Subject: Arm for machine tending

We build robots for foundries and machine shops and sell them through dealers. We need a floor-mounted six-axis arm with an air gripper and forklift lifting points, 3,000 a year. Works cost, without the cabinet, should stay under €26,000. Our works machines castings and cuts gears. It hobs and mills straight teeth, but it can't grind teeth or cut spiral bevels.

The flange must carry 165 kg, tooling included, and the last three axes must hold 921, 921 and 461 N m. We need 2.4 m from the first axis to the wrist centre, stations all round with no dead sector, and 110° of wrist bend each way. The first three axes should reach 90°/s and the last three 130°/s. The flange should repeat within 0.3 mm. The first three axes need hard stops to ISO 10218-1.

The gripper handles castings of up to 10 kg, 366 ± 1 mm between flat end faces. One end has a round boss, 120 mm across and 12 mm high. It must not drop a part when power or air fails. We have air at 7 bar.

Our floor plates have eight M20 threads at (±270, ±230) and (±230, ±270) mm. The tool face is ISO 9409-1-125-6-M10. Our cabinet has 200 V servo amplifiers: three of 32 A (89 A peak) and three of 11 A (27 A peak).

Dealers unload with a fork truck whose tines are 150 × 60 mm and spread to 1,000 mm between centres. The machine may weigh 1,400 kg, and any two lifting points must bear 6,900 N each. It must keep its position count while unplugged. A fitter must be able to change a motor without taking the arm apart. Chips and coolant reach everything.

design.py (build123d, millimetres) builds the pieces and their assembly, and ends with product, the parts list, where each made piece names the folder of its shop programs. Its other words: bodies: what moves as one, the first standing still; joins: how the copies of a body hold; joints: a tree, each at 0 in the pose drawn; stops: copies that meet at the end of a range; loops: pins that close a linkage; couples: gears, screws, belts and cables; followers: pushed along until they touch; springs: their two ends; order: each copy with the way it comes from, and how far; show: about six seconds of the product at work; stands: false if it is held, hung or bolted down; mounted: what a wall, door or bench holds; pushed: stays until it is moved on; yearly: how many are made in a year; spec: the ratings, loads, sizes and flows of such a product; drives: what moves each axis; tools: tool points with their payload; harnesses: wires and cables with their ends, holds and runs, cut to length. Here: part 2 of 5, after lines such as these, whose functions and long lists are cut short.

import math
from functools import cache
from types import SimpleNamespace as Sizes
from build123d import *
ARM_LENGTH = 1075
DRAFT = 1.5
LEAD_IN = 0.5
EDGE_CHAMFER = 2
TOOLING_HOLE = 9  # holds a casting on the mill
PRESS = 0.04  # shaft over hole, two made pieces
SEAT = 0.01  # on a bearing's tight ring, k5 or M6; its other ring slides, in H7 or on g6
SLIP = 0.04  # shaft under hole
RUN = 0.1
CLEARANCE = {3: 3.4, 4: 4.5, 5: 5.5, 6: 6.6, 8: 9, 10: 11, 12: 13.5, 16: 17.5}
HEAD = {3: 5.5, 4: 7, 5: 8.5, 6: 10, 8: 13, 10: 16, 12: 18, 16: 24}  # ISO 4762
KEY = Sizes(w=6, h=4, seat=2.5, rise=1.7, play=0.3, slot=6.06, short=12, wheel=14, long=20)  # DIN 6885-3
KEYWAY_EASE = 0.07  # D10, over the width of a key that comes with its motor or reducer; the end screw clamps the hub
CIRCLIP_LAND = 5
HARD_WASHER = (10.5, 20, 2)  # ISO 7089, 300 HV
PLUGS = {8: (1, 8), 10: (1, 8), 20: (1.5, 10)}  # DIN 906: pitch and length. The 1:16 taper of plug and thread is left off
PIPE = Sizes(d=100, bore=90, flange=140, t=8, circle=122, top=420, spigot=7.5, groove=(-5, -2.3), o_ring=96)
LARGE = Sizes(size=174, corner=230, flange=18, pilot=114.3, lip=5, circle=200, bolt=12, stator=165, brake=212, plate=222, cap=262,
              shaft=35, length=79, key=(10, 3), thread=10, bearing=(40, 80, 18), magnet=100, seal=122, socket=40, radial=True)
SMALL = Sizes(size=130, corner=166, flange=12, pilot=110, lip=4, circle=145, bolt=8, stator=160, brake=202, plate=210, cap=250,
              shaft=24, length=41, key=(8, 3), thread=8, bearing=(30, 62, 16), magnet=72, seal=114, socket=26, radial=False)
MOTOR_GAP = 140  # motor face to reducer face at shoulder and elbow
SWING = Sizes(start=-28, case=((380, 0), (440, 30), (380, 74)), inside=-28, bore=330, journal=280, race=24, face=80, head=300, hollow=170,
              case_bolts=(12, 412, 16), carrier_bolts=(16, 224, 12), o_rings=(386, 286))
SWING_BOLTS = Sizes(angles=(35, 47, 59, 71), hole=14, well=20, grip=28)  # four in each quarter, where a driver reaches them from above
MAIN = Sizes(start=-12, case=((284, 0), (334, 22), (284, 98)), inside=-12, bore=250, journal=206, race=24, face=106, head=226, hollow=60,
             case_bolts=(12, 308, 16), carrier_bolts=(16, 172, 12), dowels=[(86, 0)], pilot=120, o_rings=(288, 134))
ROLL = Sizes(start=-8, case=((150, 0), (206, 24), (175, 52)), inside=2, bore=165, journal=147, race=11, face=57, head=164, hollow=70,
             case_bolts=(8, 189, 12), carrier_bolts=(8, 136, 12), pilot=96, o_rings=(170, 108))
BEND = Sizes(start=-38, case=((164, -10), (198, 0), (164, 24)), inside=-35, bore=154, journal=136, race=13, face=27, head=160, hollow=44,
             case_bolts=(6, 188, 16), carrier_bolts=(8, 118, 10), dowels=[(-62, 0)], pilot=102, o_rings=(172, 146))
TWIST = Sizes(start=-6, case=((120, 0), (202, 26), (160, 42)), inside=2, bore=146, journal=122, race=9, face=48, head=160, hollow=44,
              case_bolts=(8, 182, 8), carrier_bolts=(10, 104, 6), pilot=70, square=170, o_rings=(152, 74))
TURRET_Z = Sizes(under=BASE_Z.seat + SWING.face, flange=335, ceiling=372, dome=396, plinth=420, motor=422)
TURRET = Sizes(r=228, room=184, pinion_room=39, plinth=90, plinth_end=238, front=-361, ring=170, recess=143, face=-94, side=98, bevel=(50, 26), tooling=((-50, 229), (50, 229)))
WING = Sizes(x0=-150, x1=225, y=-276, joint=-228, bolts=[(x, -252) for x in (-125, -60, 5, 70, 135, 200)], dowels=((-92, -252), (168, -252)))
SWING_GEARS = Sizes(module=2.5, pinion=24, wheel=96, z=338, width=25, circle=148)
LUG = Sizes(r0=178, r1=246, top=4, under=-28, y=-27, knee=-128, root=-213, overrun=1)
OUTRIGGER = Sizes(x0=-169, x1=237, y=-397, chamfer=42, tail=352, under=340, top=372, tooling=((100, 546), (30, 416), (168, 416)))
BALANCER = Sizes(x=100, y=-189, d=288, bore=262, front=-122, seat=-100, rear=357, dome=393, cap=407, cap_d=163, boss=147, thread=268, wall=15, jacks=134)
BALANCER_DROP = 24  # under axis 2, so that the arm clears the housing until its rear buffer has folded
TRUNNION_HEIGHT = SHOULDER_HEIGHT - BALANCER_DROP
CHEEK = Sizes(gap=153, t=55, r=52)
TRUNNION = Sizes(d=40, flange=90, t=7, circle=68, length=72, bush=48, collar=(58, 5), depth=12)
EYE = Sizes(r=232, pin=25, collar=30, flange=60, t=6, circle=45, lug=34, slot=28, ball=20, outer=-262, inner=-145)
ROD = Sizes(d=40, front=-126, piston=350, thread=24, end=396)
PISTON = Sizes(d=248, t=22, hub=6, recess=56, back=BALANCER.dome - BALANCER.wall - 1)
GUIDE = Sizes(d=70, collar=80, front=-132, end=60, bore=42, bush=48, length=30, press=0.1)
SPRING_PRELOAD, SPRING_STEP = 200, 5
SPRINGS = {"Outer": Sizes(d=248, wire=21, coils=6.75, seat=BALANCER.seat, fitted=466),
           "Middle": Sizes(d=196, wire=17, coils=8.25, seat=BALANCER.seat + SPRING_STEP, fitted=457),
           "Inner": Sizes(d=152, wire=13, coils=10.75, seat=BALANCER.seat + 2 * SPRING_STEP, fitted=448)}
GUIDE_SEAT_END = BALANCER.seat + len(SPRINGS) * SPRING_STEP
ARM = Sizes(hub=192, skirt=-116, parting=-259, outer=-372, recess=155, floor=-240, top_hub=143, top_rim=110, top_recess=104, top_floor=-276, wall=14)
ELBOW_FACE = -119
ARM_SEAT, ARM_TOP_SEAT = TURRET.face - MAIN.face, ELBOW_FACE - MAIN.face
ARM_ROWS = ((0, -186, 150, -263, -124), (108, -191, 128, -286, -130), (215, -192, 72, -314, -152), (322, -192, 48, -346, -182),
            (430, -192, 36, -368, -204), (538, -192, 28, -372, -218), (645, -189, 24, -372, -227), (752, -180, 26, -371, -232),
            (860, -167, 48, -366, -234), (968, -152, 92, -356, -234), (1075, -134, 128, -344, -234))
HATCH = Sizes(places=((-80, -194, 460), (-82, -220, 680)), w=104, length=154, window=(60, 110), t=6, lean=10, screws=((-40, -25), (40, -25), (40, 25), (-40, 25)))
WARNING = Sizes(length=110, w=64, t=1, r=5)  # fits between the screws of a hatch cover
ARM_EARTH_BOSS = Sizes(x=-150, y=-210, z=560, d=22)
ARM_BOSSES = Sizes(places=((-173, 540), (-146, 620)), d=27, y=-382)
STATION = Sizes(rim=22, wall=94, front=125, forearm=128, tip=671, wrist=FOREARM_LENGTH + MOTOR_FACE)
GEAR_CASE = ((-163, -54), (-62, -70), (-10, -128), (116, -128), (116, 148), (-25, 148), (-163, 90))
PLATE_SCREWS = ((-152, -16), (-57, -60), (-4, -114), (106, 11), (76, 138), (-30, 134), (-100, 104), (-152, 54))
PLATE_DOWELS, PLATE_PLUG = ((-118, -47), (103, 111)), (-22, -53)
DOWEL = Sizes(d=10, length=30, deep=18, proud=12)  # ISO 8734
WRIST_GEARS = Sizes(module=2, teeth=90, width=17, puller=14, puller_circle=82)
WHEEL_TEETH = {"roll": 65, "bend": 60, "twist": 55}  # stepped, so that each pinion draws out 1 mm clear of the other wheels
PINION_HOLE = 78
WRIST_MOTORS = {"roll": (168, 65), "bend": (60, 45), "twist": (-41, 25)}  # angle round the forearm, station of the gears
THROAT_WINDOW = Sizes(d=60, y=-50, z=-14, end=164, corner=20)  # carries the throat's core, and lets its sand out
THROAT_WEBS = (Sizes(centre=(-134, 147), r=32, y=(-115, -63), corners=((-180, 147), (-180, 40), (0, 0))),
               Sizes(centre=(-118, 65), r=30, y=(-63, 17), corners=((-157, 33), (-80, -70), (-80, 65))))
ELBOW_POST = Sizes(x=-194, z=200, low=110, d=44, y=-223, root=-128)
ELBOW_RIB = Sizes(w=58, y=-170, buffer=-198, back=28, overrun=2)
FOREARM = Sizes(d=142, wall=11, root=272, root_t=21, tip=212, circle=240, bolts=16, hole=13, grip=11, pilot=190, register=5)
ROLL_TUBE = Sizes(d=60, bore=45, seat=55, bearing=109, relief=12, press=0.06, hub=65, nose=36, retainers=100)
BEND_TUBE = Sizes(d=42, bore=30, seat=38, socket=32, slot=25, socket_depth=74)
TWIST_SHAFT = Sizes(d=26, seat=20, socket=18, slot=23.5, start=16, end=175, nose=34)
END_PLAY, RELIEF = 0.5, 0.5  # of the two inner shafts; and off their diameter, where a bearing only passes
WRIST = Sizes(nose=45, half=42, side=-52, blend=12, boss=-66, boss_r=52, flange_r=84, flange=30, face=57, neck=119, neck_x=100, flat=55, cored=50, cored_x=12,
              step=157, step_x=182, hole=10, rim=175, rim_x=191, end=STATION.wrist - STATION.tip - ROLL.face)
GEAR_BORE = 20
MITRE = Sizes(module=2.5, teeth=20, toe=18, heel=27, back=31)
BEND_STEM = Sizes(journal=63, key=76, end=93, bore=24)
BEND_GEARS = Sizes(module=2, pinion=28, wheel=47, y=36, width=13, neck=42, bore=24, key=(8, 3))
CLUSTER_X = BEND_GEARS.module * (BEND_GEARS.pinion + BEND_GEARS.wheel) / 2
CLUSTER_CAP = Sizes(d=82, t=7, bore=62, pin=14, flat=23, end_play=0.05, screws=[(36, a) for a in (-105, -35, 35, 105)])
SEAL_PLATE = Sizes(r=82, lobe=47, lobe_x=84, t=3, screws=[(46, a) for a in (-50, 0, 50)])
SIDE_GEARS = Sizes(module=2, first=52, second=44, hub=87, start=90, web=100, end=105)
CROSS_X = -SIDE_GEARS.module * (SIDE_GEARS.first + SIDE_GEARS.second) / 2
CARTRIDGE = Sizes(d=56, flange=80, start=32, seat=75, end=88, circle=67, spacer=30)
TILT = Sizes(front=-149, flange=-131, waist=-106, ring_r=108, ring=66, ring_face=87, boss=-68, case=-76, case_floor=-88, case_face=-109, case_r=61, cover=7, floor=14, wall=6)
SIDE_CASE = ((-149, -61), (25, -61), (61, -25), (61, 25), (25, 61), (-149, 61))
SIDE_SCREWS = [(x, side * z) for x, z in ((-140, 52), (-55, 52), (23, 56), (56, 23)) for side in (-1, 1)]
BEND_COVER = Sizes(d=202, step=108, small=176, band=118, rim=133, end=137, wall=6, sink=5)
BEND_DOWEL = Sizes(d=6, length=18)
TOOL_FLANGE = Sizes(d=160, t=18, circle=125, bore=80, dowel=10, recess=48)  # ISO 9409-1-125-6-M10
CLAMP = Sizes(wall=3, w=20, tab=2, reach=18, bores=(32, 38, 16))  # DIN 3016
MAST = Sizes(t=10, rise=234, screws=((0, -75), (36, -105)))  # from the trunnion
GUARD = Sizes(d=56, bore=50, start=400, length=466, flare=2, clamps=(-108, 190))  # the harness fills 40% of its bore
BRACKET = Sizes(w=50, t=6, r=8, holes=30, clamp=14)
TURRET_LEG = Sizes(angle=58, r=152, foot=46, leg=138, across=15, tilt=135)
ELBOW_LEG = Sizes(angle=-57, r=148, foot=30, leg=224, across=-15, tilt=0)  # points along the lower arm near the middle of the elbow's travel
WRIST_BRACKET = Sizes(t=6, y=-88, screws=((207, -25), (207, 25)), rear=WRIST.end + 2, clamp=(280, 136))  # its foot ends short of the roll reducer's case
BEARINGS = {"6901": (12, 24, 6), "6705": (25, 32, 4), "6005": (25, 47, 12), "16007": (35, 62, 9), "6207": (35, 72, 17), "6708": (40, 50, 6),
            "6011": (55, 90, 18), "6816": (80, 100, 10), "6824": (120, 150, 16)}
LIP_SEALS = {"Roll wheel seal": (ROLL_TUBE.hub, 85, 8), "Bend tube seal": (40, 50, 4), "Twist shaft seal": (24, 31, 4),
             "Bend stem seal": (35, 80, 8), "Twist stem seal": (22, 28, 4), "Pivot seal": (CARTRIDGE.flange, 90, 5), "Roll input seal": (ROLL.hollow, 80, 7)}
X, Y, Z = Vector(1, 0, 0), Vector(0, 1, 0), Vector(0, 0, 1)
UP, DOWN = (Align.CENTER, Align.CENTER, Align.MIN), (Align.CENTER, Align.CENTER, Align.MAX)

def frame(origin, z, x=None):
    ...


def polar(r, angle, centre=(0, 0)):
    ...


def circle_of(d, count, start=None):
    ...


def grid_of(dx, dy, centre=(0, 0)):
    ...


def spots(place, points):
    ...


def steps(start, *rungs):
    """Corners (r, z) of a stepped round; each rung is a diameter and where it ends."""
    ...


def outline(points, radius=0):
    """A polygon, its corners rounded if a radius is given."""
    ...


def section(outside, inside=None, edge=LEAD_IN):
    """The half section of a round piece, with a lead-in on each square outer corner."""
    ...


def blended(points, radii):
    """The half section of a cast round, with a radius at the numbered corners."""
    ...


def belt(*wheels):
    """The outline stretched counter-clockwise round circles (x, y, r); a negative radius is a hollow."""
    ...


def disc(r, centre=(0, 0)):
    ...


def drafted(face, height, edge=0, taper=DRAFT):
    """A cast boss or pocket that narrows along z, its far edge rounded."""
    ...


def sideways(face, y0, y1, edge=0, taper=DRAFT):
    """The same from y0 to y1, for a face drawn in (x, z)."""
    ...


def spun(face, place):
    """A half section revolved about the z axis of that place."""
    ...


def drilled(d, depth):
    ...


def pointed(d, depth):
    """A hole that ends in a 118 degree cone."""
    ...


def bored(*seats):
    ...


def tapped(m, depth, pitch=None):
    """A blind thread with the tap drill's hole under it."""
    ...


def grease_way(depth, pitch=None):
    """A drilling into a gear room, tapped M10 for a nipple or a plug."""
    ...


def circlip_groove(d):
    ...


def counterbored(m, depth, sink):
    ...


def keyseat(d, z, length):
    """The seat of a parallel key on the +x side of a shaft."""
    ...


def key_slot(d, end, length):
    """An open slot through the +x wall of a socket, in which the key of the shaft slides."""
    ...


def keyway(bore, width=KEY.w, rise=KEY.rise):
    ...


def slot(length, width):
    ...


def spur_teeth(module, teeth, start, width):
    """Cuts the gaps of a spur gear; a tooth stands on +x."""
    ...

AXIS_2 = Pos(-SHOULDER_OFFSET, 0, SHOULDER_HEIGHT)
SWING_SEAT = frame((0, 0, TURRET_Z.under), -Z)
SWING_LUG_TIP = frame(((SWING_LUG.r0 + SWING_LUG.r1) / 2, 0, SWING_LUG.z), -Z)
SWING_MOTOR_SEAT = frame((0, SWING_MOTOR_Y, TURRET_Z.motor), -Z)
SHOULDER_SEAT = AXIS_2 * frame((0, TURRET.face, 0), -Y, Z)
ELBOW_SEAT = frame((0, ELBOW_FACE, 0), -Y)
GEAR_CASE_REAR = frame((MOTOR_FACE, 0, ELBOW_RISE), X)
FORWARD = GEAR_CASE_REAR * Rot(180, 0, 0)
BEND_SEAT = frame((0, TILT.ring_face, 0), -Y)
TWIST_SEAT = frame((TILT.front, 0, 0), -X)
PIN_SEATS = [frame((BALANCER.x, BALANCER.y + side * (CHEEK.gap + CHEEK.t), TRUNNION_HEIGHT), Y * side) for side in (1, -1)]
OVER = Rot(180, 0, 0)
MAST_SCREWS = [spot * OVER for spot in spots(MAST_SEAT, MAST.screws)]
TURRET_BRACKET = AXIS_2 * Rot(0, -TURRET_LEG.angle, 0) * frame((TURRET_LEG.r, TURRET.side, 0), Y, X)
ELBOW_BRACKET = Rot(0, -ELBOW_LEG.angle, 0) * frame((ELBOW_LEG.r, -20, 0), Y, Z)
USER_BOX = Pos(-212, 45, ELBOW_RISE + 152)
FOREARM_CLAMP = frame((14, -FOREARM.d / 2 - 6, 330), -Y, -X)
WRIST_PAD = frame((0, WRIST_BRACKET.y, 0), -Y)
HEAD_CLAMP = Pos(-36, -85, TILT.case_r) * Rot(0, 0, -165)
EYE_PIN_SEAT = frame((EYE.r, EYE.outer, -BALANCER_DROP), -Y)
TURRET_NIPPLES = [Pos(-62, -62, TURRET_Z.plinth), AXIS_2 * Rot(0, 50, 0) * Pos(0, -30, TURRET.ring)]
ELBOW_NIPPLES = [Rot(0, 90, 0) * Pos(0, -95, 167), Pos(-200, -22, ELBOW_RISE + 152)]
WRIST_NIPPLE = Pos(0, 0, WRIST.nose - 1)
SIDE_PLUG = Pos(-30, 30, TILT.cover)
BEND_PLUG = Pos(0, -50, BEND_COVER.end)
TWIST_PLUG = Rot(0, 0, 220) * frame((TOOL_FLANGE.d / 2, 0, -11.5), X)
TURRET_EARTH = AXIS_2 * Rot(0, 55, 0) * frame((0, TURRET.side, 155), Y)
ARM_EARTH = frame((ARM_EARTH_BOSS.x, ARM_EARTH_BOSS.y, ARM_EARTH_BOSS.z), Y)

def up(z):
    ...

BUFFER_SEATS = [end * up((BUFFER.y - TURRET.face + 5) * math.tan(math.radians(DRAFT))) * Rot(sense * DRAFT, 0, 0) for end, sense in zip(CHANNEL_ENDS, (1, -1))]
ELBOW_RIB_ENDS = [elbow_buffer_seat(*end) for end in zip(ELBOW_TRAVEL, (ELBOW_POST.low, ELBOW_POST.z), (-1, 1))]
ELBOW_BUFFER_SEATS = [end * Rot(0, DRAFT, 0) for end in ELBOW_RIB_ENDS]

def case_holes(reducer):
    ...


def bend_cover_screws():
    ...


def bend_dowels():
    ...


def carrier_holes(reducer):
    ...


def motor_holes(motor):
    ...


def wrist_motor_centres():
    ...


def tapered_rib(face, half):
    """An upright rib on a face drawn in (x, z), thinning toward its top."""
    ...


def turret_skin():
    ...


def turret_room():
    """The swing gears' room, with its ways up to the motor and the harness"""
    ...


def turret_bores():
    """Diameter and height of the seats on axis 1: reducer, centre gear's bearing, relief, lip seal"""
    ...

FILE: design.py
def make_turret():
    with BuildPart() as turret:
        add(turret_skin())
        add(turret_room(), mode=Mode.SUBTRACT)
        extrude(SWING_LUG_TIP * disc(32), 5, mode=Mode.SUBTRACT)
        with Locations(SWING_SEAT):
            bored(*((d, z - TURRET_Z.under) for d, z in turret_bores()[:1]))
            with Locations(case_holes(SWING)):
                drilled(SWING_BOLTS.hole, SWING_BOLTS.grip)
            with Locations(spots(up(-SWING_BOLTS.grip), case_holes(SWING))):
                drilled(SWING_BOLTS.well, TURRET_Z.motor - TURRET_Z.under)
        with Locations(up(TURRET_Z.ceiling) * OVER):
            bored(*((d, z - TURRET_Z.ceiling) for d, z in turret_bores()[1:]))
        with Locations(SHOULDER_SEAT):
            bored((MAIN.case[0][0], 2 - MAIN.start))
            with Locations(case_holes(MAIN)):
                tapped(12, 26)
        with Locations(SWING_MOTOR_SEAT * OVER, SHOULDER_SEAT * up(-MOTOR_GAP) * OVER):
            drilled(LARGE.pilot, LARGE.lip + 1)  # cut in one set-up with the reducer's register
            with Locations(motor_holes(LARGE)):
                tapped(12, 25)
        with Locations(up(TURRET_Z.flange)):
            with Locations(WING.bolts):
                drilled(CLEARANCE[16], TURRET_Z.flange - TURRET_Z.under)
            with Locations(WING.dowels):
                drilled(10, TURRET_Z.flange - TURRET_Z.under)
        with Locations(spots(up(TURRET_Z.motor), TURRET.tooling)):
            drilled(TOOLING_HOLE, TURRET_Z.motor - TURRET_Z.under)
        with Locations(PIN_SEATS[0]):
            drilled(TRUNNION.d, CHEEK.t)
            with Locations(circle_of(TRUNNION.circle, 4)):
                tapped(6, 14)
        with Locations(BUFFER_SEATS):
            tapped(10, 17)
        with Locations(spots(TURRET_BRACKET, bracket_holes())):
            tapped(6, 14)
        with Locations(TURRET_EARTH):
            tapped(5, 10)
        with Locations(MAST_SCREWS):
            tapped(8, 20)
        with Locations(TURRET_NIPPLES):
            grease_way(49)
    return turret.part


@cache
def outrigger_skin():
    """Carries the balancer's outer trunnion. It is bolted to the turret, so that the shoulder seat can be milled"""
    o = OUTRIGGER
    with BuildPart() as skin:
        with Locations(up(o.under)):
            add(drafted(outline([(o.x0, WING.joint - 2), (o.x0, o.y + o.chamfer), (o.x0 + o.chamfer, o.y), (o.x1, o.y), (o.x1, WING.y), (WING.x1 - 9, WING.joint - 2)], 6), o.top - o.under, 4))
        cheek = belt((BALANCER.x, TRUNNION_HEIGHT, CHEEK.r), (-130, 520, -140), (-124, o.under, 0), (o.x1 - 2, o.under, 0), (o.x1 - 12, 400, 10))
        add([Pos(0, o.y + 29, 0) * rib for rib in tapered_rib(cheek, 28)])
        add([Pos(0, o.y + 20, 0) * rib for rib in tapered_rib(outline([(200, o.under), (o.tail, o.under), (o.tail, o.top - 10), (180, 520)]), 18)])
        add(sideways(disc(CHEEK.r - 4, (BALANCER.x, TRUNNION_HEIGHT)), o.y, o.y + CHEEK.t, taper=0))
        add(sideways(belt((BALANCER.x, TRUNNION_HEIGHT - 90, 22), (14, 410, 22), (180, 410, 22)), o.y - 1, o.y + 31, 8), mode=Mode.SUBTRACT)
        # Equipment pads and ribs on the underside
        for x in (-85, 192):
            extrude(Plane.YZ.offset(x) * outline([(o.y - 7, o.top - 4), (o.y - 7, o.under - 12), (-368, o.under - 12), (-347, o.under), (-347, o.top - 4)]), 41, both=True)
        for x, w, tip in ((-130, 24, -304), (-66, 21, -325), (0, 18, -333), (66, 21, -325), (130, 24, -304)):
            extrude(Plane.YZ.offset(x) * outline([(tip, o.under), (WING.y - 14, o.under - 14), (WING.y - 12, o.under)]), w / 2, both=True)
        extrude(up(TURRET_Z.flange) * outline([(WING.x0, WING.y), (WING.x1, WING.y), (WING.x1 - 12, WING.joint - 3), (WING.x0, WING.joint - 3)]), o.under - TURRET_Z.flange)
    return skin.part


def make_outrigger():
    with BuildPart() as outrigger:
        add(outrigger_skin())
        with Locations([Pos(x, y, TURRET_Z.flange) * OVER for x, y in WING.bolts]):
            tapped(16, 24)
        with Locations([Pos(x, y, TURRET_Z.flange) * OVER for x, y in WING.dowels]):
            drilled(10, OUTRIGGER.top - TURRET_Z.flange)
        with Locations(PIN_SEATS[1]):
            drilled(TRUNNION.d, CHEEK.t)
            with Locations(circle_of(TRUNNION.circle, 4)):
                tapped(6, 14)
        with Locations([frame((x, OUTRIGGER.y, z), -Y) for x, z in OUTRIGGER.tooling]):
            drilled(TOOLING_HOLE, 60)
        with Locations([frame((x + side, OUTRIGGER.y - 7, OUTRIGGER.under + 8), -Y) for x in (-85, 192) for side in (-25, 25)]):
            tapped(12, 20)  # for the user's equipment
    return outrigger.part


# ================================================================ lower arm
def arm_section(z, front, rear, outer, inner, wall=0):
    """A rounded box that leans in on both sides of the parting."""
    front, rear, outer, inner, slope = front + wall, rear - wall, outer + wall, inner - wall, math.tan(math.radians(DRAFT))
    lean = [slope * abs(y - ARM.parting) for y in (outer, inner)]
    face = outline([(front, ARM.parting), (front + lean[0], outer), (rear - lean[0], outer), (rear, ARM.parting), (rear - lean[1], inner), (front + lean[1], inner)])
    for y, radius in ((outer, 18), (inner, 34)):
        face = face.fillet_2d(min(radius - wall / 2, 0.75 * abs(y - ARM.parting)), [v for v in face.vertices() if abs(v.Y - y) < 1e-6])
    return up(z) * face


def arm_lug(foot=LUG.root):
    """The shoulder's stop lug."""
    profile = outline([(LUG.r0, LUG.y), (LUG.r1, LUG.y), (LUG.r1, LUG.knee), (ARM.hub - 2, foot), (LUG.r0, foot)])
    return Rot(0, 180 + LUG.under, 0) * Solid.revolve(profile, LUG.top - LUG.under, Axis.Y)


@cache
def arm_skin():
    top = (0, ARM_LENGTH)
    with BuildPart() as skin:
        loft([arm_section(*row) for row in ARM_ROWS])
        add(sideways(disc(ARM.hub), ARM.parting, ARM.skirt, 3, 1))
        add(spun(blended([(0, ARM.outer), (ARM.top_rim, ARM.outer), (ARM.top_hub, -349), (ARM.top_hub + 2, ARM.parting), (ARM.top_hub + 1, ARM_TOP_SEAT - 4), (0, ARM_TOP_SEAT - 4)],
                         {2: 12, 4: 6}), frame((0, 0, ARM_LENGTH), Y, -Z)))
        # Clevis for the balancer's rod, cut back underneath for the rod's lock nut at full lean; hatch pads
        clevis = Pos(0, -BALANCER_DROP) * belt((EYE.r, 0, EYE.lug), (170, 44, 8), (160, -10, 8))
        add([sideways(clevis, ARM.parting, y) for y in (EYE.outer, EYE.inner)])
        for x, y, z in HATCH.places:
            add(sideways(Pos(x, z) * Rot(0, 0, 90) * slot(HATCH.length + 12, HATCH.w + 12), y - 26, y, 3))
            fillet(skin.edges(Select.NEW), 8)
        add(sideways(disc(ARM_EARTH_BOSS.d / 2, (ARM_EARTH_BOSS.x, ARM_EARTH_BOSS.z)), ARM_EARTH_BOSS.y - 20, ARM_EARTH_BOSS.y, 2))
        add([sideways(disc(ARM_BOSSES.d / 2 + 1, place), ARM.outer + 12, ARM_BOSSES.y) for place in ARM_BOSSES.places])
        fillet(skin.edges(Select.NEW), 5)
        draft = (ELBOW_RIB.buffer - ARM.parting) * math.tan(math.radians(DRAFT))
        rib = [(end * Pos(0, side * ELBOW_RIB.w / 2, draft)).position for end in ELBOW_RIB_ENDS for side in (-1, 1)]
        rib.insert(2, (ELBOW_RIB_ENDS[1] * Pos(0, -ELBOW_RIB.w / 2, -ELBOW_RIB.back)).position)
        add(sideways(outline((p.X, p.Z) for p in rib), ARM.parting, ELBOW_RIB.y, 2))
        # Each hub is a cup on its outer side; the lower one also shrouds its reducer
        add(sideways(disc(ARM.recess + 2), -320, ARM.floor + 3, 8), mode=Mode.SUBTRACT)
        add(sideways(disc(ARM.top_recess + 3, top), ARM.outer - 1, ARM.top_floor + 3), mode=Mode.SUBTRACT)
        add(spun(blended([(0, ARM_SEAT - 4), (151, ARM_SEAT - 4), (153, -150), (170, -136), (171, ARM.skirt + 1), (0, ARM.skirt + 1)], {1: 5}), frame((0, 0, 0), Y)), mode=Mode.SUBTRACT)
        for centre, seat, floor in (((0, 0), ARM_SEAT, ARM.floor), (top, ARM_TOP_SEAT, ARM.top_floor)):
            add(sideways(disc(MAIN.head / 2, centre), seat - 5, seat, taper=0))
            add(sideways(disc(MAIN.carrier_bolts[1] / 2 + 14, centre), floor + 4, floor, taper=0))
    return skin.part


@cache
def arm_room():
    """The beam's hollow and its two hatches"""
    with BuildPart() as room:
        loft([arm_section(*row, ARM.wall) for row in ARM_ROWS[1:]])
        for z, r in ((0, 180), (ARM_LENGTH, 128)):
            with Locations(frame((0, 0, z), Y, Z)):
                drilled(2 * r, 400)
        for x, y, z in HATCH.places:
            add(sideways(Pos(x, z) * Rot(0, 0, 90) * slot(*HATCH.window[::-1]), -280, y + 30))
    return room.part


def clevis_slot():
    return sideways(outline([(ARM.hub + 3, -90), (EYE.r + 50, -90), (EYE.r + 50, 90), (ARM.hub + 3, 90)]), BALANCER.y - EYE.slot / 2, BALANCER.y + EYE.slot / 2, taper=0)


def hatch_seats():
    return [frame(place, Y) for place in HATCH.places]


def hub_dowels():
    """One pin clocks each reducer's carrier"""
    seats = AXIS_2.inverse() * SHOULDER_SEAT, up(ARM_LENGTH) * ELBOW_SEAT
    return [seat * Pos(*MAIN.dowels[0], MAIN.face) * OVER for seat in seats]


def make_lower_arm():
    with BuildPart() as arm:
        add(arm_skin())
        add(arm_lug())
        add([arm_room(), clevis_slot()], mode=Mode.SUBTRACT)
        for z, seat, floor in ((0, ARM_SEAT, ARM.floor), (ARM_LENGTH, ARM_TOP_SEAT, ARM.top_floor)):
            add(spun(section(steps(-1, (MAIN.pilot - SLIP, 4))), frame((0, seat, z), Y)))
            with Locations(frame((0, floor, z), -Y)):
                drilled(20, seat + 4 - floor)  # grease outlet, and the way to the draw bolt
                with Locations(carrier_holes(MAIN)):
                    drilled(CLEARANCE[16], seat - floor)
        for dowel, floor in zip(hub_dowels(), (ARM.floor, ARM.top_floor)):
            with Locations(dowel):
                drilled(DOWEL.d, dowel.position.Y - floor)
        with Locations(EYE_PIN_SEAT):
            drilled(EYE.collar, EYE.inner - EYE.outer)
            with Locations(circle_of(EYE.circle, 2)):
                tapped(6, 12)
        with Locations([spot for seat in hatch_seats() for spot in spots(seat, HATCH.screws)]):
            tapped(6, 12)
        with Locations([frame((x, ARM_BOSSES.y, z), -Y) for x, z in ARM_BOSSES.places]):
            tapped(10, 14)
        with Locations(ARM_EARTH):
            tapped(5, 10)
        with Locations(ELBOW_BUFFER_SEATS):
            tapped(10, 17)
    return arm.part


def hatch_clamps():
    """They lean toward the elbow's loop."""
    return [Rot(0, 0, -HATCH.lean) * Pos(-18, z, HATCH.t) for z in (22, -18)]


def make_hatch_cover():
    """Closes a core opening, and takes two harness clamps"""
    with BuildPart() as cover:
        extrude(Rot(0, 0, 90) * slot(HATCH.length, HATCH.w), HATCH.t)
        with Locations(spots(up(HATCH.t), HATCH.screws)):
            drilled(CLEARANCE[6], HATCH.t)
        with Locations(hatch_clamps()):
            drilled(6, HATCH.t)
    return cover.part


def make_warning_plate():
    """Its print tells the fitter to prop the arm and tie it down before he draws the shoulder or elbow motor, since it can sink or fly up"""
    with BuildPart() as plate:
        extrude(outline(grid_of(WARNING.length, WARNING.w), WARNING.r), WARNING.t)
    return plate.part


def mast_clamp():
    return Pos(clamp_centre(CLAMP.bores[0]).X - BALANCER.x, MAST.rise) * Rot(0, 0, 180)


def guard_clamps():
    """Their tabs lie on the mast's far face, which brings their loops on to axis 1."""
    return [Pos(clamp_centre(GUARD.d).X - BALANCER.x, z, -MAST.t - CLAMP.tab) * Rot(0, 0, 180) for z in GUARD.clamps]


def make_harness_mast():
    """Reaches round the trunnion and holds the harness and its guard on axis 1, so that 0.7 m of it shares the swing's twist"""
    (x, z, _), (low, high) = mast_clamp().position, GUARD.clamps
    with BuildPart() as mast:
        extrude(outline([(x, low - 14), (52, low - 14), (92, -55), (92, 60), (x + 30, z + 16), (x - 9, z + 16), (x - 9, z - 16), (x, high - 20),
                         (50, 42), (50, -32), (28, -56), (-18, -56), (x, low + 14)], 6), -MAST.t)
        with Locations(MAST.screws):
            drilled(CLEARANCE[8], MAST.t)
        with Locations(mast_clamp(), *(place * up(MAST.t + CLAMP.tab) for place in guard_clamps())):
            drilled(6, MAST.t)
    return mast.part


def make_harness_guard():
    """Turns with the turret, and covers the harness from inside the cable pipe up to the mast's clamp"""
    g, r = GUARD, GUARD.bore / 2
    with BuildPart() as guard:
        revolve(section(steps(0, (g.d, g.length)), [(r + g.flare, 0), (r, g.flare), (r, g.length - g.flare), (r + g.flare, g.length)], edge=0), Axis.Z)
    return guard.part


def bracket_holes():
    return [(0, side * BRACKET.holes / 2) for side in (-1, 1)]


def bracket_clamp(size):
    return frame((size.foot, size.across, size.leg - BRACKET.clamp), X, Y) * Rot(0, 0, size.tilt)


def angle_bracket(size):
    """Holds the harness beside a motor, so far along the joint's axis that the travel twists it more than it bends it"""
    b, foot = BRACKET, size.foot
    with BuildPart() as bracket:
        with BuildSketch(Plane.XZ) as side:
            Polygon((-10, 0), (foot, 0), (foot, size.leg), (foot - b.t, size.leg), (foot - b.t, b.t), (-10, b.t), align=None)
            fillet(side.vertices().sort_by_distance((foot, 0, 0))[0], b.r + b.t)
            fillet(side.vertices().sort_by_distance((foot - b.t, b.t, 0))[0], b.r)
        extrude(amount=b.w / 2, both=True)
        with Locations(spots(up(b.t), bracket_holes())):
            drilled(CLEARANCE[6], b.t)
        with Locations(bracket_clamp(size)):
            drilled(6, b.t)
    return bracket.part


def make_clamp_bracket():
    return angle_bracket(TURRET_LEG)


def make_elbow_bracket():
    return angle_bracket(ELBOW_LEG)


def make_wrist_bracket():
    """Holds the tool line between its loops for roll and bend"""
    b, ((x, low), _), (tip, top) = WRIST_BRACKET, WRIST_BRACKET.screws, WRIST_BRACKET.clamp
    with BuildPart() as bracket:
        extrude(outline([(x - 14, low - 10), (b.rear, low - 10), (b.rear, 48), (tip + 12, top - 40), (tip + 12, top + 12), (tip - 14, top + 12), (x - 14, 62)], 6), b.t)
        for d, places in ((CLEARANCE[6], b.screws), (6, [b.clamp])):
            with Locations(spots(up(b.t), places)):
                drilled(d, b.t)
    return bracket.part


# ================================================================ balancer
@cache
def balancer_skin():
    b = BALANCER
    with BuildPart() as skin:
        revolve(blended([(0, b.front), (GUIDE.collar / 2 + 8, b.front), (GUIDE.collar / 2 + 12, b.front + 3), (b.d / 2, b.front + 7), (b.d / 2, b.rear), (0, b.rear)], {3: 24}), Axis.Z)
        with Locations(frame((0, 0, 0), X)):
            Cylinder(29, 2 * b.boss)
            fillet(skin.edges(Select.NEW), 2.5)
    return skin.part


@cache
def balancer_room():
    b = BALANCER
    seats = steps(b.seat, *((spring.d - 2 * spring.wire - 4, spring.seat + SPRING_STEP) for spring in SPRINGS.values()))[::-1]
    with BuildPart() as room:
        revolve(blended([(0, b.front - 40), *steps(b.front - 40, (GUIDE.d - 6, GUIDE_SEAT_END)), *seats, *steps(b.seat, (b.bore - 4, b.rear + 60)), (0, b.rear + 60)],
                        {3: 2, 5: 2, 7: 2, 9: 4}), Axis.Z)
    return room.part


def make_balancer_housing():
    b = BALANCER
    with BuildPart() as housing:
        add(balancer_skin())
        add(balancer_room(), mode=Mode.SUBTRACT)
        with Locations(up(b.front) * OVER):
            bored((GUIDE.d, GUIDE_SEAT_END - b.front))
        revolve(section(steps(b.rear - 26, (b.thread - 2.2, b.rear - 20), (b.thread, b.rear)), edge=0), Axis.Z, mode=Mode.SUBTRACT)  # M268 x 2
        with Locations([frame((side * b.boss, 0, 0), X * side) for side in (1, -1)]):
            bored((TRUNNION.bush, TRUNNION.depth))
    return housing.part


def make_balancer_cover():
    b = BALANCER
    with BuildPart() as cover:
        revolve(blended([(b.bore / 2 - 2, b.rear - 16), (b.thread / 2, b.rear - 16), (b.thread / 2, b.rear - 4), (b.thread / 2 - 1.5, b.rear - 4), (b.thread / 2 - 1.5, b.rear), (b.d / 2, b.rear),
                         (b.d / 2, b.dome), (b.cap_d / 2 + 0.3, b.dome), (b.cap_d / 2, b.cap - 6), (b.cap_d / 2 - 5, b.cap), (0, b.cap), (0, b.cap - 8), (50, b.cap - 8), (56, b.dome - b.wall),
                         (b.bore / 2 - 3, b.dome - b.wall)], {6: 34, 14: 3}), Axis.Z)
        with Locations(spots(up(b.cap), circle_of(b.jacks, 2))):
            drilled(10, b.cap - b.dome + b.wall)  # breathers, tapped for the jack screws that take the springs' load off the pins
    return cover.part


def make_guide_tube():
    """Guides the rod in two bronze bushes"""
    g = GUIDE
    with BuildPart() as tube:
        revolve(section(steps(g.front, (g.collar, BALANCER.front), (g.d + g.press, GUIDE_SEAT_END), (g.d - 2, g.end)),
                        steps(g.front, (g.bush, BALANCER.front + g.length), (g.bore, g.end - g.length), (g.bush, g.end))), Axis.Z)
    return tube.part


def make_balancer_rod():
    """Pulls the piston against the springs"""
    with BuildPart() as rod:
        revolve(section(steps(ROD.front, (ROD.d, ROD.piston), (ROD.thread, ROD.end)), edge=1), Axis.Z)
        with Locations(up(ROD.front) * OVER):
            tapped(24, 44, 2)
    return rod.part


def make_piston():
    """Seats and centres the three springs"""
    start, seats = ROD.piston - PISTON.hub, [(spring.d - 2 * spring.wire - 2, spring.seat + spring.fitted) for spring in reversed(SPRINGS.values())]
    with BuildPart() as piston:
        revolve(section(steps(start, *seats, (PISTON.d, PISTON.back)),
                        steps(start, (ROD.d + RUN, ROD.piston), (ROD.thread + 1, ROD.piston + PISTON.t), (PISTON.recess, PISTON.back)), 1), Axis.Z)
    return piston.part


def fitted_spring(spring):
    return make_ring(spring.d - 2 * spring.wire, spring.d, spring.fitted)


def make_outer_spring():
    return fitted_spring(SPRINGS["Outer"])


def make_middle_spring():
    return fitted_spring(SPRINGS["Middle"])


def make_inner_spring():
    return fitted_spring(SPRINGS["Inner"])


def make_trunnion_pin():
    with BuildPart() as pin:
        revolve(section(steps(-TRUNNION.length, (TRUNNION.d - SLIP, 0), (TRUNNION.flange, TRUNNION.t)), edge=1), Axis.Z)
        with Locations(spots(up(TRUNNION.t), circle_of(TRUNNION.circle, 4))):
            counterbored(6, TRUNNION.t, 3.5)
    return pin.part


def make_eye_pin():
    """Its end screw clamps the rod end's ball between collar and sleeve, and its flange keeps it from turning"""
    length = EYE.inner - EYE.outer - 1
    with BuildPart() as pin:
        revolve(section(steps(-length, (EYE.pin - SLIP / 2, EYE.outer - BALANCER.y + EYE.ball / 2), (EYE.collar - SLIP / 2, 0), (EYE.flange, EYE.t))), Axis.Z)
        with Locations(up(-length) * OVER):
            tapped(8, 19)
        with Locations(spots(up(EYE.t), circle_of(EYE.circle, 2))):
            drilled(CLEARANCE[6], EYE.t)
    return pin.part


def sleeve(bore, d, length):
    with BuildPart() as tube:
        revolve(section(steps(0, (d, length)), steps(0, (bore, length)), 0.3), Axis.Z)
    return tube.part


def make_eye_sleeve():
    """Carries the eye pin in the inner lug"""
    return sleeve(EYE.pin, EYE.collar - SLIP / 2, EYE.inner - BALANCER.y - EYE.ball / 2)


# ================================================================ elbow housing and forearm
def gear_room_outline():
    """Room for three pinions round the stack of wheels"""
    roll, bend, twist = wrist_motor_centres()
    return belt((*bend, 42), (*roll, 42), (0, 0, 72), (*twist, 42))


def elbow_throat(wall=0):
    """Carries the gear case down into the barrel"""
    rows = ((-85, -140, -92, -112, -50), (-10, -196, -94, -114, 14), (55, -243, -148, -117, 74), (104, -262, -166, -140, 114), (190, -262, -166, -161, 114))
    rows = rows[1:] if wall else rows
    return Solid.make_loft([(up(z) * outline([(x0 + wall, y0 + wall), (x1 - wall, y0 + wall), (x1 - wall, y1 - wall), (x0 + wall, y1 - wall)], 18 - wall / 2)).outer_wire()
                            for z, x0, x1, y0, y1 in rows], ruled=True)


@cache
def elbow_skin():
    motor_face = ELBOW_FACE + MOTOR_GAP
    with BuildPart() as skin:
        add(spun(blended([(0, ELBOW_FACE), (167, ELBOW_FACE), (167, -78), (119, -18), (118, -4), (0, -4)], {2: 20, 3: 20, 4: 4}), frame((0, 0, 0), Y, Z)))
        add(sideways(outline(grid_of(LARGE.size + 6, LARGE.size + 6), 24), -30, motor_face))
        fillet(skin.edges(Select.NEW), 3)
        add(FORWARD * up(STATION.rim) * drafted(outline(((y, -z) for y, z in GEAR_CASE), 20), STATION.front - STATION.rim, 4, 0.5))
        add(elbow_throat())
        for web in THROAT_WEBS:
            add(sideways((outline([web.centre, *web.corners]) - disc(web.r, web.centre)).face(), *web.y, taper=0))
        with Locations(FORWARD * up(STATION.wall)):
            Cylinder(FOREARM.root / 2 + 1, STATION.forearm - STATION.wall, align=UP)
        with Locations(GEAR_CASE_REAR * Pos(*wrist_motor_centres()[2], -STATION.rim)):
            Cylinder(60, 48, align=DOWN)
        draft = (ELBOW_POST.root - ELBOW_RIB.buffer) * math.tan(math.radians(DRAFT))
        add(sideways(belt(*((ELBOW_POST.x, z, ELBOW_POST.d / 2 + draft) for z in (ELBOW_POST.low, ELBOW_POST.z))), ELBOW_POST.root, ELBOW_POST.y, 2))
        # Pads for the harness bracket and the user's outlet box
        extrude(ELBOW_BRACKET * outline(grid_of(30, BRACKET.w - 4), 6), -64)
        extrude(USER_BOX * outline(grid_of(70, 130, (0, -18)), 8), -12)
    return skin.part


@cache
def elbow_room():
    with BuildPart() as room:
        add(spun(blended([(0, ELBOW_FACE - 10), (132, ELBOW_FACE - 10), (132, -76), (88, -14), (52, -14), (52, 35), (0, 35)], {2: 15, 3: 10}), frame((0, 0, 0), Y, Z)))
        extrude(GEAR_CASE_REAR * gear_room_outline(), -STATION.wall)
        with Locations(FORWARD):
            Cylinder(39, STATION.forearm + 10, align=UP)
        # The throat's hollow keeps clear of the gear case and of the reducer's bolts
        throat = elbow_throat(18) & Solid.extrude(Plane.YZ.offset(-234) * outline([(-80, -120), (200, -120), (200, 108), (30, 108), (-20, 140), (-200, 190), (-200, 110), (-80, 50)]), X * 200)
        add(throat)
        w = THROAT_WINDOW
        add(frame((0, w.y, w.z), -X) * drafted(disc(w.d / 2), w.end, w.corner, 0))
    return room.part

def make_elbow_housing():
    with BuildPart() as housing:
        add(elbow_skin())
        add(elbow_room(), mode=Mode.SUBTRACT)
        with Locations(ELBOW_SEAT):
            bored((MAIN.case[0][0], 2 - MAIN.start))
            with Locations(case_holes(MAIN)):
                tapped(12, 26)
        with Locations(ELBOW_SEAT * up(-MOTOR_GAP) * OVER):
            drilled(LARGE.pilot, LARGE.lip + 1)  # cut in one set-up with the reducer's register
            with Locations(motor_holes(LARGE)):
                tapped(12, 25)
        with Locations(FORWARD * up(STATION.forearm)):
            bored((FOREARM.pilot, FOREARM.register), (BEARINGS["6011"][1], STATION.forearm - ROLL_TUBE.bearing + 4), (LIP_SEALS["Roll wheel seal"][1], STATION.forearm - STATION.wall))
            with Locations(circle_of(FOREARM.circle, FOREARM.bolts)):
                tapped(10, 21)
        with Locations(bearing_retainers()):
            tapped(5, 11)
        with Locations(spots(GEAR_CASE_REAR * up(-STATION.rim), PLATE_SCREWS)):
            tapped(8, 16)
        with Locations(spots(GEAR_CASE_REAR * up(-STATION.rim), PLATE_DOWELS)):
            pointed(DOWEL.d, DOWEL.deep)
        with Locations(*spots(ELBOW_BRACKET, bracket_holes()), *spots(USER_BOX, user_box_holes())):
            tapped(6, 14)
        with Locations(frame((ELBOW_POST.x, ELBOW_POST.y, ELBOW_POST.z), -Y)):
            tapped(12, 24)
        with Locations(ELBOW_NIPPLES):
            grease_way(62)
    return housing.part


def bearing_retainers():
    """Three washers hold the roll tube's bearing on its shoulder"""
    return spots(FORWARD * up(STATION.forearm - FOREARM.register), circle_of(ROLL_TUBE.retainers, 3))


def user_box_holes():
    return [(-20, -34), (-20, 34)]


def motor_plate_outline():
    return outline([*GEAR_CASE[:3], (144, -128), (144, 0), (116, 30), *GEAR_CASE[4:]], 20)


def make_motor_plate():
    """Closes the gear case, and carries the three wrist motors and the inner shaft's bearing."""
    with BuildPart() as plate:
        extrude(motor_plate_outline(), -STATION.rim)
        with Locations(wrist_motor_centres()):
            bored((SMALL.pilot, SMALL.lip + 1))
            drilled(PINION_HOLE, STATION.rim)
            with Locations(motor_holes(SMALL)):
                tapped(8, 15)
        with Locations(PLATE_SCREWS):
            counterbored(8, STATION.rim, 9)
        with Locations(*PLATE_DOWELS, PLATE_PLUG):
            drilled(10, STATION.rim)
        with Locations(up(-STATION.rim) * OVER):
            bored(BEARINGS["6901"][1:], (20, BEARINGS["6901"][2] + 2))
    return plate.part


def forearm_rows():
    """Radius and station of the forearm's skin between its flanges."""
    return [(98, STATION.forearm + FOREARM.root_t + 2), (FOREARM.d / 2, 215), (FOREARM.d / 2, STATION.tip - 64), (87, STATION.tip - 29)]


@cache
def forearm_skin():
    root, tip = STATION.forearm, STATION.tip
    with BuildPart() as skin:
        revolve(blended([(0, root - 4), *steps(root - 4, (FOREARM.pilot - SLIP, root), (FOREARM.root, root + FOREARM.root_t)), *forearm_rows(),
                         *steps(tip - 28, (199, tip - 21)), *steps(tip - 20.5, (FOREARM.tip, tip)), (0, tip)], {5: 4, 6: 110, 7: 36}), Axis.Z)
        with Locations(FOREARM_CLAMP):
            Cone(14, 12, 14, align=DOWN)  # for the tool line's clamp
        fillet(skin.edges(Select.NEW), 4)
    return skin.part


@cache
def forearm_room():
    bore = FOREARM.d / 2 - FOREARM.wall
    with BuildPart() as room:
        revolve(blended([(0, STATION.forearm - 60), (82, STATION.forearm - 60), (82, 155), (bore, 212), (bore, STATION.tip - 56), (70, STATION.tip - 21), (70, STATION.tip + 60), (0, STATION.tip + 60)],
                        {2: 30, 3: 100, 4: 30, 5: 20}), Axis.Z)
    return room.part


def jack_holes():
    """Threads that press the forearm off its register"""
    return circle_of(FOREARM.circle, 4, 0)


def make_forearm():
    with BuildPart() as forearm:
        add(forearm_skin())
        add(forearm_room(), mode=Mode.SUBTRACT)
        with Locations(spots(up(STATION.forearm + FOREARM.root_t + 2), circle_of(FOREARM.circle, FOREARM.bolts))):
            drilled(FOREARM.hole, FOREARM.root_t + 2)
            drilled(HARD_WASHER[1] + 1, FOREARM.root_t + 2 - FOREARM.grip)
        with Locations(spots(up(STATION.forearm) * OVER, jack_holes())):
            drilled(8, FOREARM.root_t + 2)
        with Locations(up(STATION.tip)):
            bored((ROLL.case[0][0], 1 - ROLL.start))
            with Locations(case_holes(ROLL)):
                tapped(8, 17)
        with Locations(FOREARM_CLAMP):
            tapped(6, 11.5)
    return forearm.part


# ================================================================ wrist housings
@cache
def wrist_skin():
    w = WRIST
    with BuildPart() as skin:
        add(spun(section([(40, w.neck_x - 14), *steps(w.neck_x, (w.neck, w.step_x), (w.step, w.rim_x), (w.rim, w.end))], edge=0), frame((0, 0, 0), X)))
        # Flats on the neck let the tilting housing come round
        for side in (-1, 1):
            extrude(Plane.XZ * outline([(60, side * w.flat), (173, side * w.flat), (177, side * 61), (60, side * 61)]), 40, both=True, mode=Mode.SUBTRACT)
        add(sideways(belt((0, 0, w.nose), (50, -w.half - 60, -60), (w.neck_x - 6, 14 - w.half, 14), (w.neck_x - 6, w.half - 14, 14), (50, w.half + 60, -60)), w.flange + 2, w.side, w.blend, 0))
        add(spun(section([(w.boss_r, w.boss), (w.boss_r, -62), (w.nose - 1, w.side), (w.nose - 2, w.side + w.blend)], edge=0), frame((0, 0, 0), Y)))
        add([sideways(disc(r, centre), w.flange, w.face, taper=0) for r, centre in ((w.flange_r, (0, 0)), (SEAL_PLATE.lobe, (SEAL_PLATE.lobe_x, 0)))])
        add(frame((SEAL_PLATE.lobe_x, w.face, 0), Y) * make_ring(0, 2 * SEAL_PLATE.lobe + 2, CLUSTER_CAP.t), mode=Mode.SUBTRACT)
        add([sideways(disc(9, place), w.flange + 1, w.flange - 7, 2) for place in carrier_holes(BEND)])
        with Locations([((w.rim_x + w.end) / 2, side * (WRIST_BRACKET.y + 9), 0) for side in (-1, 1)]):
            Box(w.end - w.rim_x - 2, 18, 70)
    return skin.part


def wrist_bores():
    """Diameter and inner end of the bores along the neck: pilot, seal, bend mitre's bearing, passage, twist mitre's bearing and head"""
    seat = CLUSTER_X + MITRE.back
    return ((ROLL.pilot, 150), (LIP_SEALS["Bend stem seal"][1], seat + BEARINGS["6207"][2] + CIRCLIP_LAND + 1), (BEARINGS["6207"][1], seat),
            (64, MITRE.back + BEARINGS["16007"][2] + CIRCLIP_LAND + 1), (BEARINGS["16007"][1], MITRE.back), (CARTRIDGE.d + 1, MITRE.toe - 2))


def wrist_circlips():
    """Bore and place of the circlips that take the mitre gears' thrust. Each lies on its groove's loaded flank, so the gear can't back off"""
    return [(BEARINGS[name][1], apex + MITRE.back + BEARINGS[name][2]) for name, apex in (("16007", 0), ("6207", CLUSTER_X))]


def cap_screws():
    return [polar(*place) for place in CLUSTER_CAP.screws]


def seal_plate_screws():
    return [polar(*place, (CLUSTER_X, 0)) for place in SEAL_PLATE.screws]


def make_wrist_body():
    w = WRIST
    with BuildPart() as body:
        add(wrist_skin())
        with Locations(frame((w.end, 0, 0), X)):
            bored(*((d, w.end - x) for d, x in wrist_bores()))
            drilled(w.cored, w.end - w.cored_x)
        add([frame((x - RUN, 0, 0), X) * circlip_groove(d) for d, x in wrist_circlips()], mode=Mode.SUBTRACT)
        with Locations(spots(frame((w.step_x, 0, 0), -X), carrier_holes(ROLL))):
            drilled(w.hole, w.end - w.step_x)
            drilled(HEAD[8] + 1, w.rim_x - w.step_x)
        with Locations(frame((0, w.boss, 0), -Y)):
            bored((CARTRIDGE.d, w.face - w.boss))
            with Locations(circle_of(CARTRIDGE.circle, 6)):
                tapped(4, 10)
        with Locations(frame((0, w.face, 0), Y)):
            bored((BEND.pilot, w.face - BEND_GEARS.y + 1))
            with Locations(carrier_holes(BEND)):
                tapped(8, 18)
            with Locations(BEND.dowels):
                pointed(DOWEL.d, DOWEL.deep)
            with Locations(seal_plate_screws()):
                tapped(4, 8)
        with Locations(frame((CLUSTER_X, w.face, 0), Y)):
            bored((CLUSTER_CAP.d, CLUSTER_CAP.t))
            drilled(CLUSTER_CAP.bore, w.face - 14)
            with Locations(spots(up(-CLUSTER_CAP.t), cap_screws())):
                tapped(4, 10)
        with Locations(spots(WRIST_PAD, WRIST_BRACKET.screws)):
            tapped(6, 12)
        with Locations(WRIST_NIPPLE * up(4)):
            drilled(10, 22)
    return body.part


def make_seal_plate():
    """Covers the cluster cap and its screws, and gives the bend reducer's O-ring an unbroken face."""
    p = SEAL_PLATE
    with BuildPart() as plate:
        extrude(belt((0, 0, p.r), (p.lobe_x - 2, -p.lobe - 13, -12), (p.lobe_x, 0, p.lobe), (p.lobe_x - 2, p.lobe + 13, -12)), p.t)
        with Locations(up(p.t)):
            for d, places in ((BEND.pilot + 0.5, [(0, 0)]), (CLEARANCE[8], carrier_holes(BEND)), (DOWEL.d + 0.5, BEND.dowels), (CLEARANCE[4], seal_plate_screws())):
                with Locations(places):
                    drilled(d, p.t)
    return plate.part


@cache
def tilt_skin():
    t, half = TILT, TWIST.square / 2
    with BuildPart() as skin:
        extrude(Plane.YZ.offset(t.front) * (outline(grid_of(TWIST.square, TWIST.square)) & disc(TWIST.case[1][0] / 2)).face(), t.flange - t.front, dir=X)
        loft([Plane.YZ.offset(t.flange) * outline(grid_of(2 * half - 4, 2 * half - 24), 12), Plane.YZ.offset(t.waist) * outline(grid_of(2 * half - 4, 96), 12)])
        # Boss round the second mitre pair, cut back to clear the wrist body's flange
        boss = sideways(belt((CROSS_X, 0, 34), (t.waist - 8, 38, 0), (t.waist - 8, -38, 0)), t.case - 1, 40, taper=0)
        add(boss - Solid.extrude(up(-50) * outline([(t.waist - 10, 46), (-50, -20), (-50, 46)]), Z * 100))
        add(sideways(belt((CROSS_X, 0, 42), (t.waist - 10, 46, 0), (t.waist - 10, -46, 0)), t.case - 1, -61, taper=0))
        add(sideways(belt((0, 0, WRIST.boss_r), (CROSS_X, 0, CARTRIDGE.flange / 2 + t.wall)), t.case - 1, t.boss, taper=0))
        add(sideways(outline(SIDE_CASE, 5), t.case, t.case_face, taper=0))
        add(sideways(belt((0, 0, t.ring_r), (t.flange - 4, 52, 0), (t.flange - 4, -52, 0)), t.ring, t.ring_face, taper=0))
        extrude(outline([(t.waist - 2, 34), (-82, t.ring), (t.waist - 2, t.ring)]), 32, both=True)
    return skin.part


def side_pockets():
    """Centre and diameter of the side gears' rooms"""
    return [(x, SIDE_GEARS.module * (teeth + 2) + 3) for x, teeth in ((0, SIDE_GEARS.first), (CROSS_X, SIDE_GEARS.second))]


def make_tilt_housing():
    t = TILT
    with BuildPart() as housing:
        add(tilt_skin())
        with Locations(TWIST_SEAT):
            bored((TWIST.case[0][0], 1 - TWIST.start), (CARTRIDGE.d + 2, CROSS_X - t.floor - t.front))
            with Locations(case_holes(TWIST)):
                tapped(8, 12)
        with Locations(BEND_SEAT * OVER):
            bored((BEND.case[2][0], t.ring_face - t.ring))
            for hole in case_holes(BEND):
                with Locations(hole):
                    if hole[0] > -82:
                        drilled(6, t.ring_face - t.ring)
                    else:
                        tapped(6, 17)
            with Locations(bend_dowels()):
                drilled(BEND_DOWEL.d, t.ring_face - t.ring)
        for x, d in side_pockets():
            with Locations(frame((x, t.case_face, 0), -Y)):
                drilled(d, t.case_floor - t.case_face)
        with Locations(frame((0, t.case_floor, 0), -Y)):
            bored(BEARINGS["6816"][1:], (LIP_SEALS["Pivot seal"][1], t.boss - t.case_floor - 2), (CARTRIDGE.flange + 4, t.boss - t.case_floor))
        with Locations(frame((CROSS_X, t.case_floor, 0), -Y)):
            drilled(CARTRIDGE.flange + 1, -CARTRIDGE.seat - t.case_floor)
        with Locations(frame((CROSS_X, -CARTRIDGE.seat, 0), -Y)):
            bored((CARTRIDGE.d, CARTRIDGE.seat - t.floor))
            with Locations(circle_of(CARTRIDGE.circle, 6)):
                tapped(4, 9)
        with Locations([frame((x, t.case_face, z), -Y) for x, z in SIDE_SCREWS]):
            tapped(4, 10)
        with Locations(HEAD_CLAMP):
            tapped(6, 10)
    return housing.part


def make_side_cover():
    with BuildPart() as cover:
        extrude(outline(SIDE_CASE, 5), TILT.cover)
        chamfer(cover.faces().sort_by(Axis.Z)[-1].edges(), EDGE_CHAMFER)
        with Locations(spots(up(TILT.cover), SIDE_SCREWS)):
            counterbored(4, TILT.cover, 4)
        with Locations(SIDE_PLUG):
            drilled(10, TILT.cover)  # grease port
    return cover.part


def make_bend_cover():
    """The stepped cover over the bend reducer; z runs along axis 5. It clears the heads of the reducer's screws, and carries no torque."""
    c, flange = BEND_COVER, TILT.ring_face - BEND.case[0][1]
    with BuildPart() as cover:
        revolve(section([*steps(TILT.ring_face + 0.5, (c.d, c.step), (c.small, c.band), (c.small - 3, c.rim)), (c.small / 2 - 5, c.end)],
                        [*steps(TILT.ring_face + 0.5, (BEND.case[1][0] + RUN, flange), (BEND.case[0][0] + 2, c.end - c.wall)), (0, c.end - c.wall), (0, c.end)]), Axis.Z)
        with Locations(spots(up(c.step), case_holes(BEND))):
            drilled(HEAD[6] + 1, c.step - TILT.ring_face)
        with Locations(spots(up(c.step), bend_cover_screws())):
            counterbored(5, c.step - flange, c.sink)  # tightened to 4 N m
        with Locations(BEND_PLUG):
            drilled(10, c.wall)
    return cover.part


def tool_holes():
    return circle_of(TOOL_FLANGE.circle, 6, 0)


def make_tool_flange():
    """ISO 9409-1-125-6-M10; z = 0 is the tool's face. Its web shuts the twist reducer's grease in."""
    f = TOOL_FLANGE
    with BuildPart() as flange:
        revolve(section(steps(-f.t - 3, (TWIST.pilot - SLIP, -f.t), (f.d - SLIP, 0)), steps(-f.t - 3, (f.recess, -10.5), (0, -8), (f.bore, 0))), Axis.Z)
        with Locations(tool_holes()):
            drilled(10, f.t)
        with Locations(carrier_holes(TWIST)):
            counterbored(10, f.t, 11)
        with Locations((0, -f.circle / 2)):
            drilled(f.dowel, f.t)
        with Locations(TWIST_PLUG):
            tapped(8, 10, PLUGS[8][0])
            pointed(4, (f.d - f.recess) / 2 + 3)
    return flange.part


# ================================================================ gears and shafts
def tip(module, teeth):
    return module * (teeth + 2)


def make_centre_gear():
    g, top = SWING_GEARS, turret_bores()[1][1] - SWING_GEARS.z
    journal, _, width = BEARINGS["6824"]
    with BuildPart() as gear:
        revolve(section(steps(0, (tip(g.module, g.wheel), g.width), (journal + 8, top - width), (journal + SEAT, top)), steps(0, (SWING.hollow, 4), (PIPE.d + 6, top))), Axis.Z)
        spur_teeth(g.module, g.wheel, 0, g.width)
        with Locations(spots(up(g.width), circle_of(g.circle, 6))):
            drilled(CLEARANCE[8], g.width)
    return gear.part


def pinion_sizes(name):
    """A motor pinion's motor, gearing and the end of its teeth, from the motor's face."""
    if name == "swing":
        return LARGE, SWING_GEARS, TURRET_Z.motor - SWING_GEARS.z
    return SMALL, Sizes(**vars(WRIST_GEARS), pinion=WRIST_GEARS.teeth - WHEEL_TEETH[name]), WRIST_MOTORS[name][1] + WRIST_GEARS.width


def motor_pinion(name):
    motor, g, end = pinion_sizes(name)
    with BuildPart() as pinion:
        revolve(section(steps(motor.lip + 1, (motor.shaft + 16, end - g.width), (tip(g.module, g.pinion), end)), steps(motor.lip + 1, (motor.shaft, end))), Axis.Z)
        spur_teeth(g.module, g.pinion, end - g.width, g.width)
        keyway(motor.shaft, motor.key[0] + KEYWAY_EASE, motor.key[1] + KEY.play)
    return pinion.part


def make_swing_pinion():
    return motor_pinion("swing")


def make_roll_pinion():
    return motor_pinion("roll")


def make_bend_pinion():
    return motor_pinion("bend")


def make_twist_pinion():
    return motor_pinion("twist")


def shaft_wheel(name, bore, *hub, under=0):
    g, start = WRIST_GEARS, WRIST_MOTORS[name][1]
    outside = steps(start, (tip(g.module, WHEEL_TEETH[name]), start + g.width), *hub)
    with BuildPart() as wheel:
        revolve(section(outside, steps(start, (bore - under, outside[-1][1]))), Axis.Z)
        spur_teeth(g.module, WHEEL_TEETH[name], start, g.width)
        keyway(bore)
        with Locations(spots(up(start + g.width), circle_of(g.puller_circle, 2))):
            drilled(g.puller, g.width)  # for a puller's hooks
    return wheel.part


def make_roll_wheel():
    """It shares its seat with a bearing, so the interference is in its bore."""
    return shaft_wheel("roll", ROLL_TUBE.seat, (ROLL_TUBE.hub, ROLL_TUBE.bearing - 4), under=ROLL_TUBE.press - SEAT)


def make_bend_wheel():
    return shaft_wheel("bend", BEND_TUBE.seat)


def make_twist_wheel():
    return shaft_wheel("twist", TWIST_SHAFT.seat)


ROLL_TUBE_END = STATION.tip - 6
BEND_TUBE_END = STATION.wrist - CLUSTER_X - BEND_STEM.journal - END_PLAY
BEND_TUBE_BEARING = WRIST_MOTORS["roll"][1] + LIP_SEALS["Bend tube seal"][2] + 1
BEND_TUBE_FRONT_BEARING = ROLL_TUBE_END - LEAD_IN - BEARINGS["6708"][2]
TWIST_SHAFT_END = STATION.wrist - TWIST_SHAFT.end
SHORT_KEY_START = SIDE_GEARS.web - KEY.short - 0.5  # the end washer shuts the key in
# Shaft diameter, place and length of each key
KEYS = {"roll tube": [(ROLL_TUBE.seat, 88, KEY.long), (ROLL_TUBE.seat, STATION.tip - 28, KEY.long)],
        "bend tube": [(BEND_TUBE.seat, WRIST_MOTORS["bend"][1] + WRIST_GEARS.width / 2, KEY.wheel)],
        "twist shaft": [(TWIST_SHAFT.seat, WRIST_MOTORS["twist"][1] + WRIST_GEARS.width / 2, KEY.wheel)],
        "bend mitre": [(BEND_TUBE.socket, BEND_STEM.key, KEY.long)],
        "twist mitre": [(TWIST_SHAFT.socket, TWIST_SHAFT.end + 12.5, KEY.long)],
        "mitre shaft": [(GEAR_BORE, SHORT_KEY_START + KEY.short / 2, KEY.short)]}
OPEN_KEYSEAT = (GEAR_BORE, SHORT_KEY_START + KEY.long / 2, KEY.long)  # runs out at the mitre shaft's end, for a key with one square end


def make_roll_tube():
    """Its end is relieved, so that the wheel doesn't squeeze the bearing inside."""
    t, start, end = ROLL_TUBE, WRIST_MOTORS["roll"][1], ROLL_TUBE_END
    _, outer, width = BEARINGS["6708"]
    with BuildPart() as tube:
        revolve(section(steps(start, (t.seat - 1, start + t.relief), (t.seat + SEAT, t.bearing + 14), (t.d, end - t.nose), (t.seat - SLIP, end)),
                        steps(start, (outer, BEND_TUBE_BEARING + width), (t.bore, BEND_TUBE_FRONT_BEARING), (outer, end))), Axis.Z)
        for key in KEYS["roll tube"]:
            keyseat(*key)
    return tube.part


def make_bend_tube():
    """Its ground journals slide into a sealed ball bearing in each end of the roll tube."""
    t, start, end = BEND_TUBE, WRIST_MOTORS["bend"][1], BEND_TUBE_END
    (journal, _, width), (_, seal, seal_width) = BEARINGS["6708"], LIP_SEALS["Twist shaft seal"]
    with BuildPart() as tube:
        revolve(section(steps(start, (t.seat + PRESS, start + WRIST_GEARS.width), (journal - SEAT, BEND_TUBE_BEARING + width), (t.d, BEND_TUBE_FRONT_BEARING - 1),
                              (journal - SEAT, ROLL_TUBE_END + 1), (journal - RELIEF, end)),
                        steps(start, (seal, start + seal_width), (t.bore, end - t.socket_depth), (t.socket, end))), Axis.Z)
        keyseat(*KEYS["bend tube"][0])
        key_slot(t.d, end, t.slot)
    return tube.part
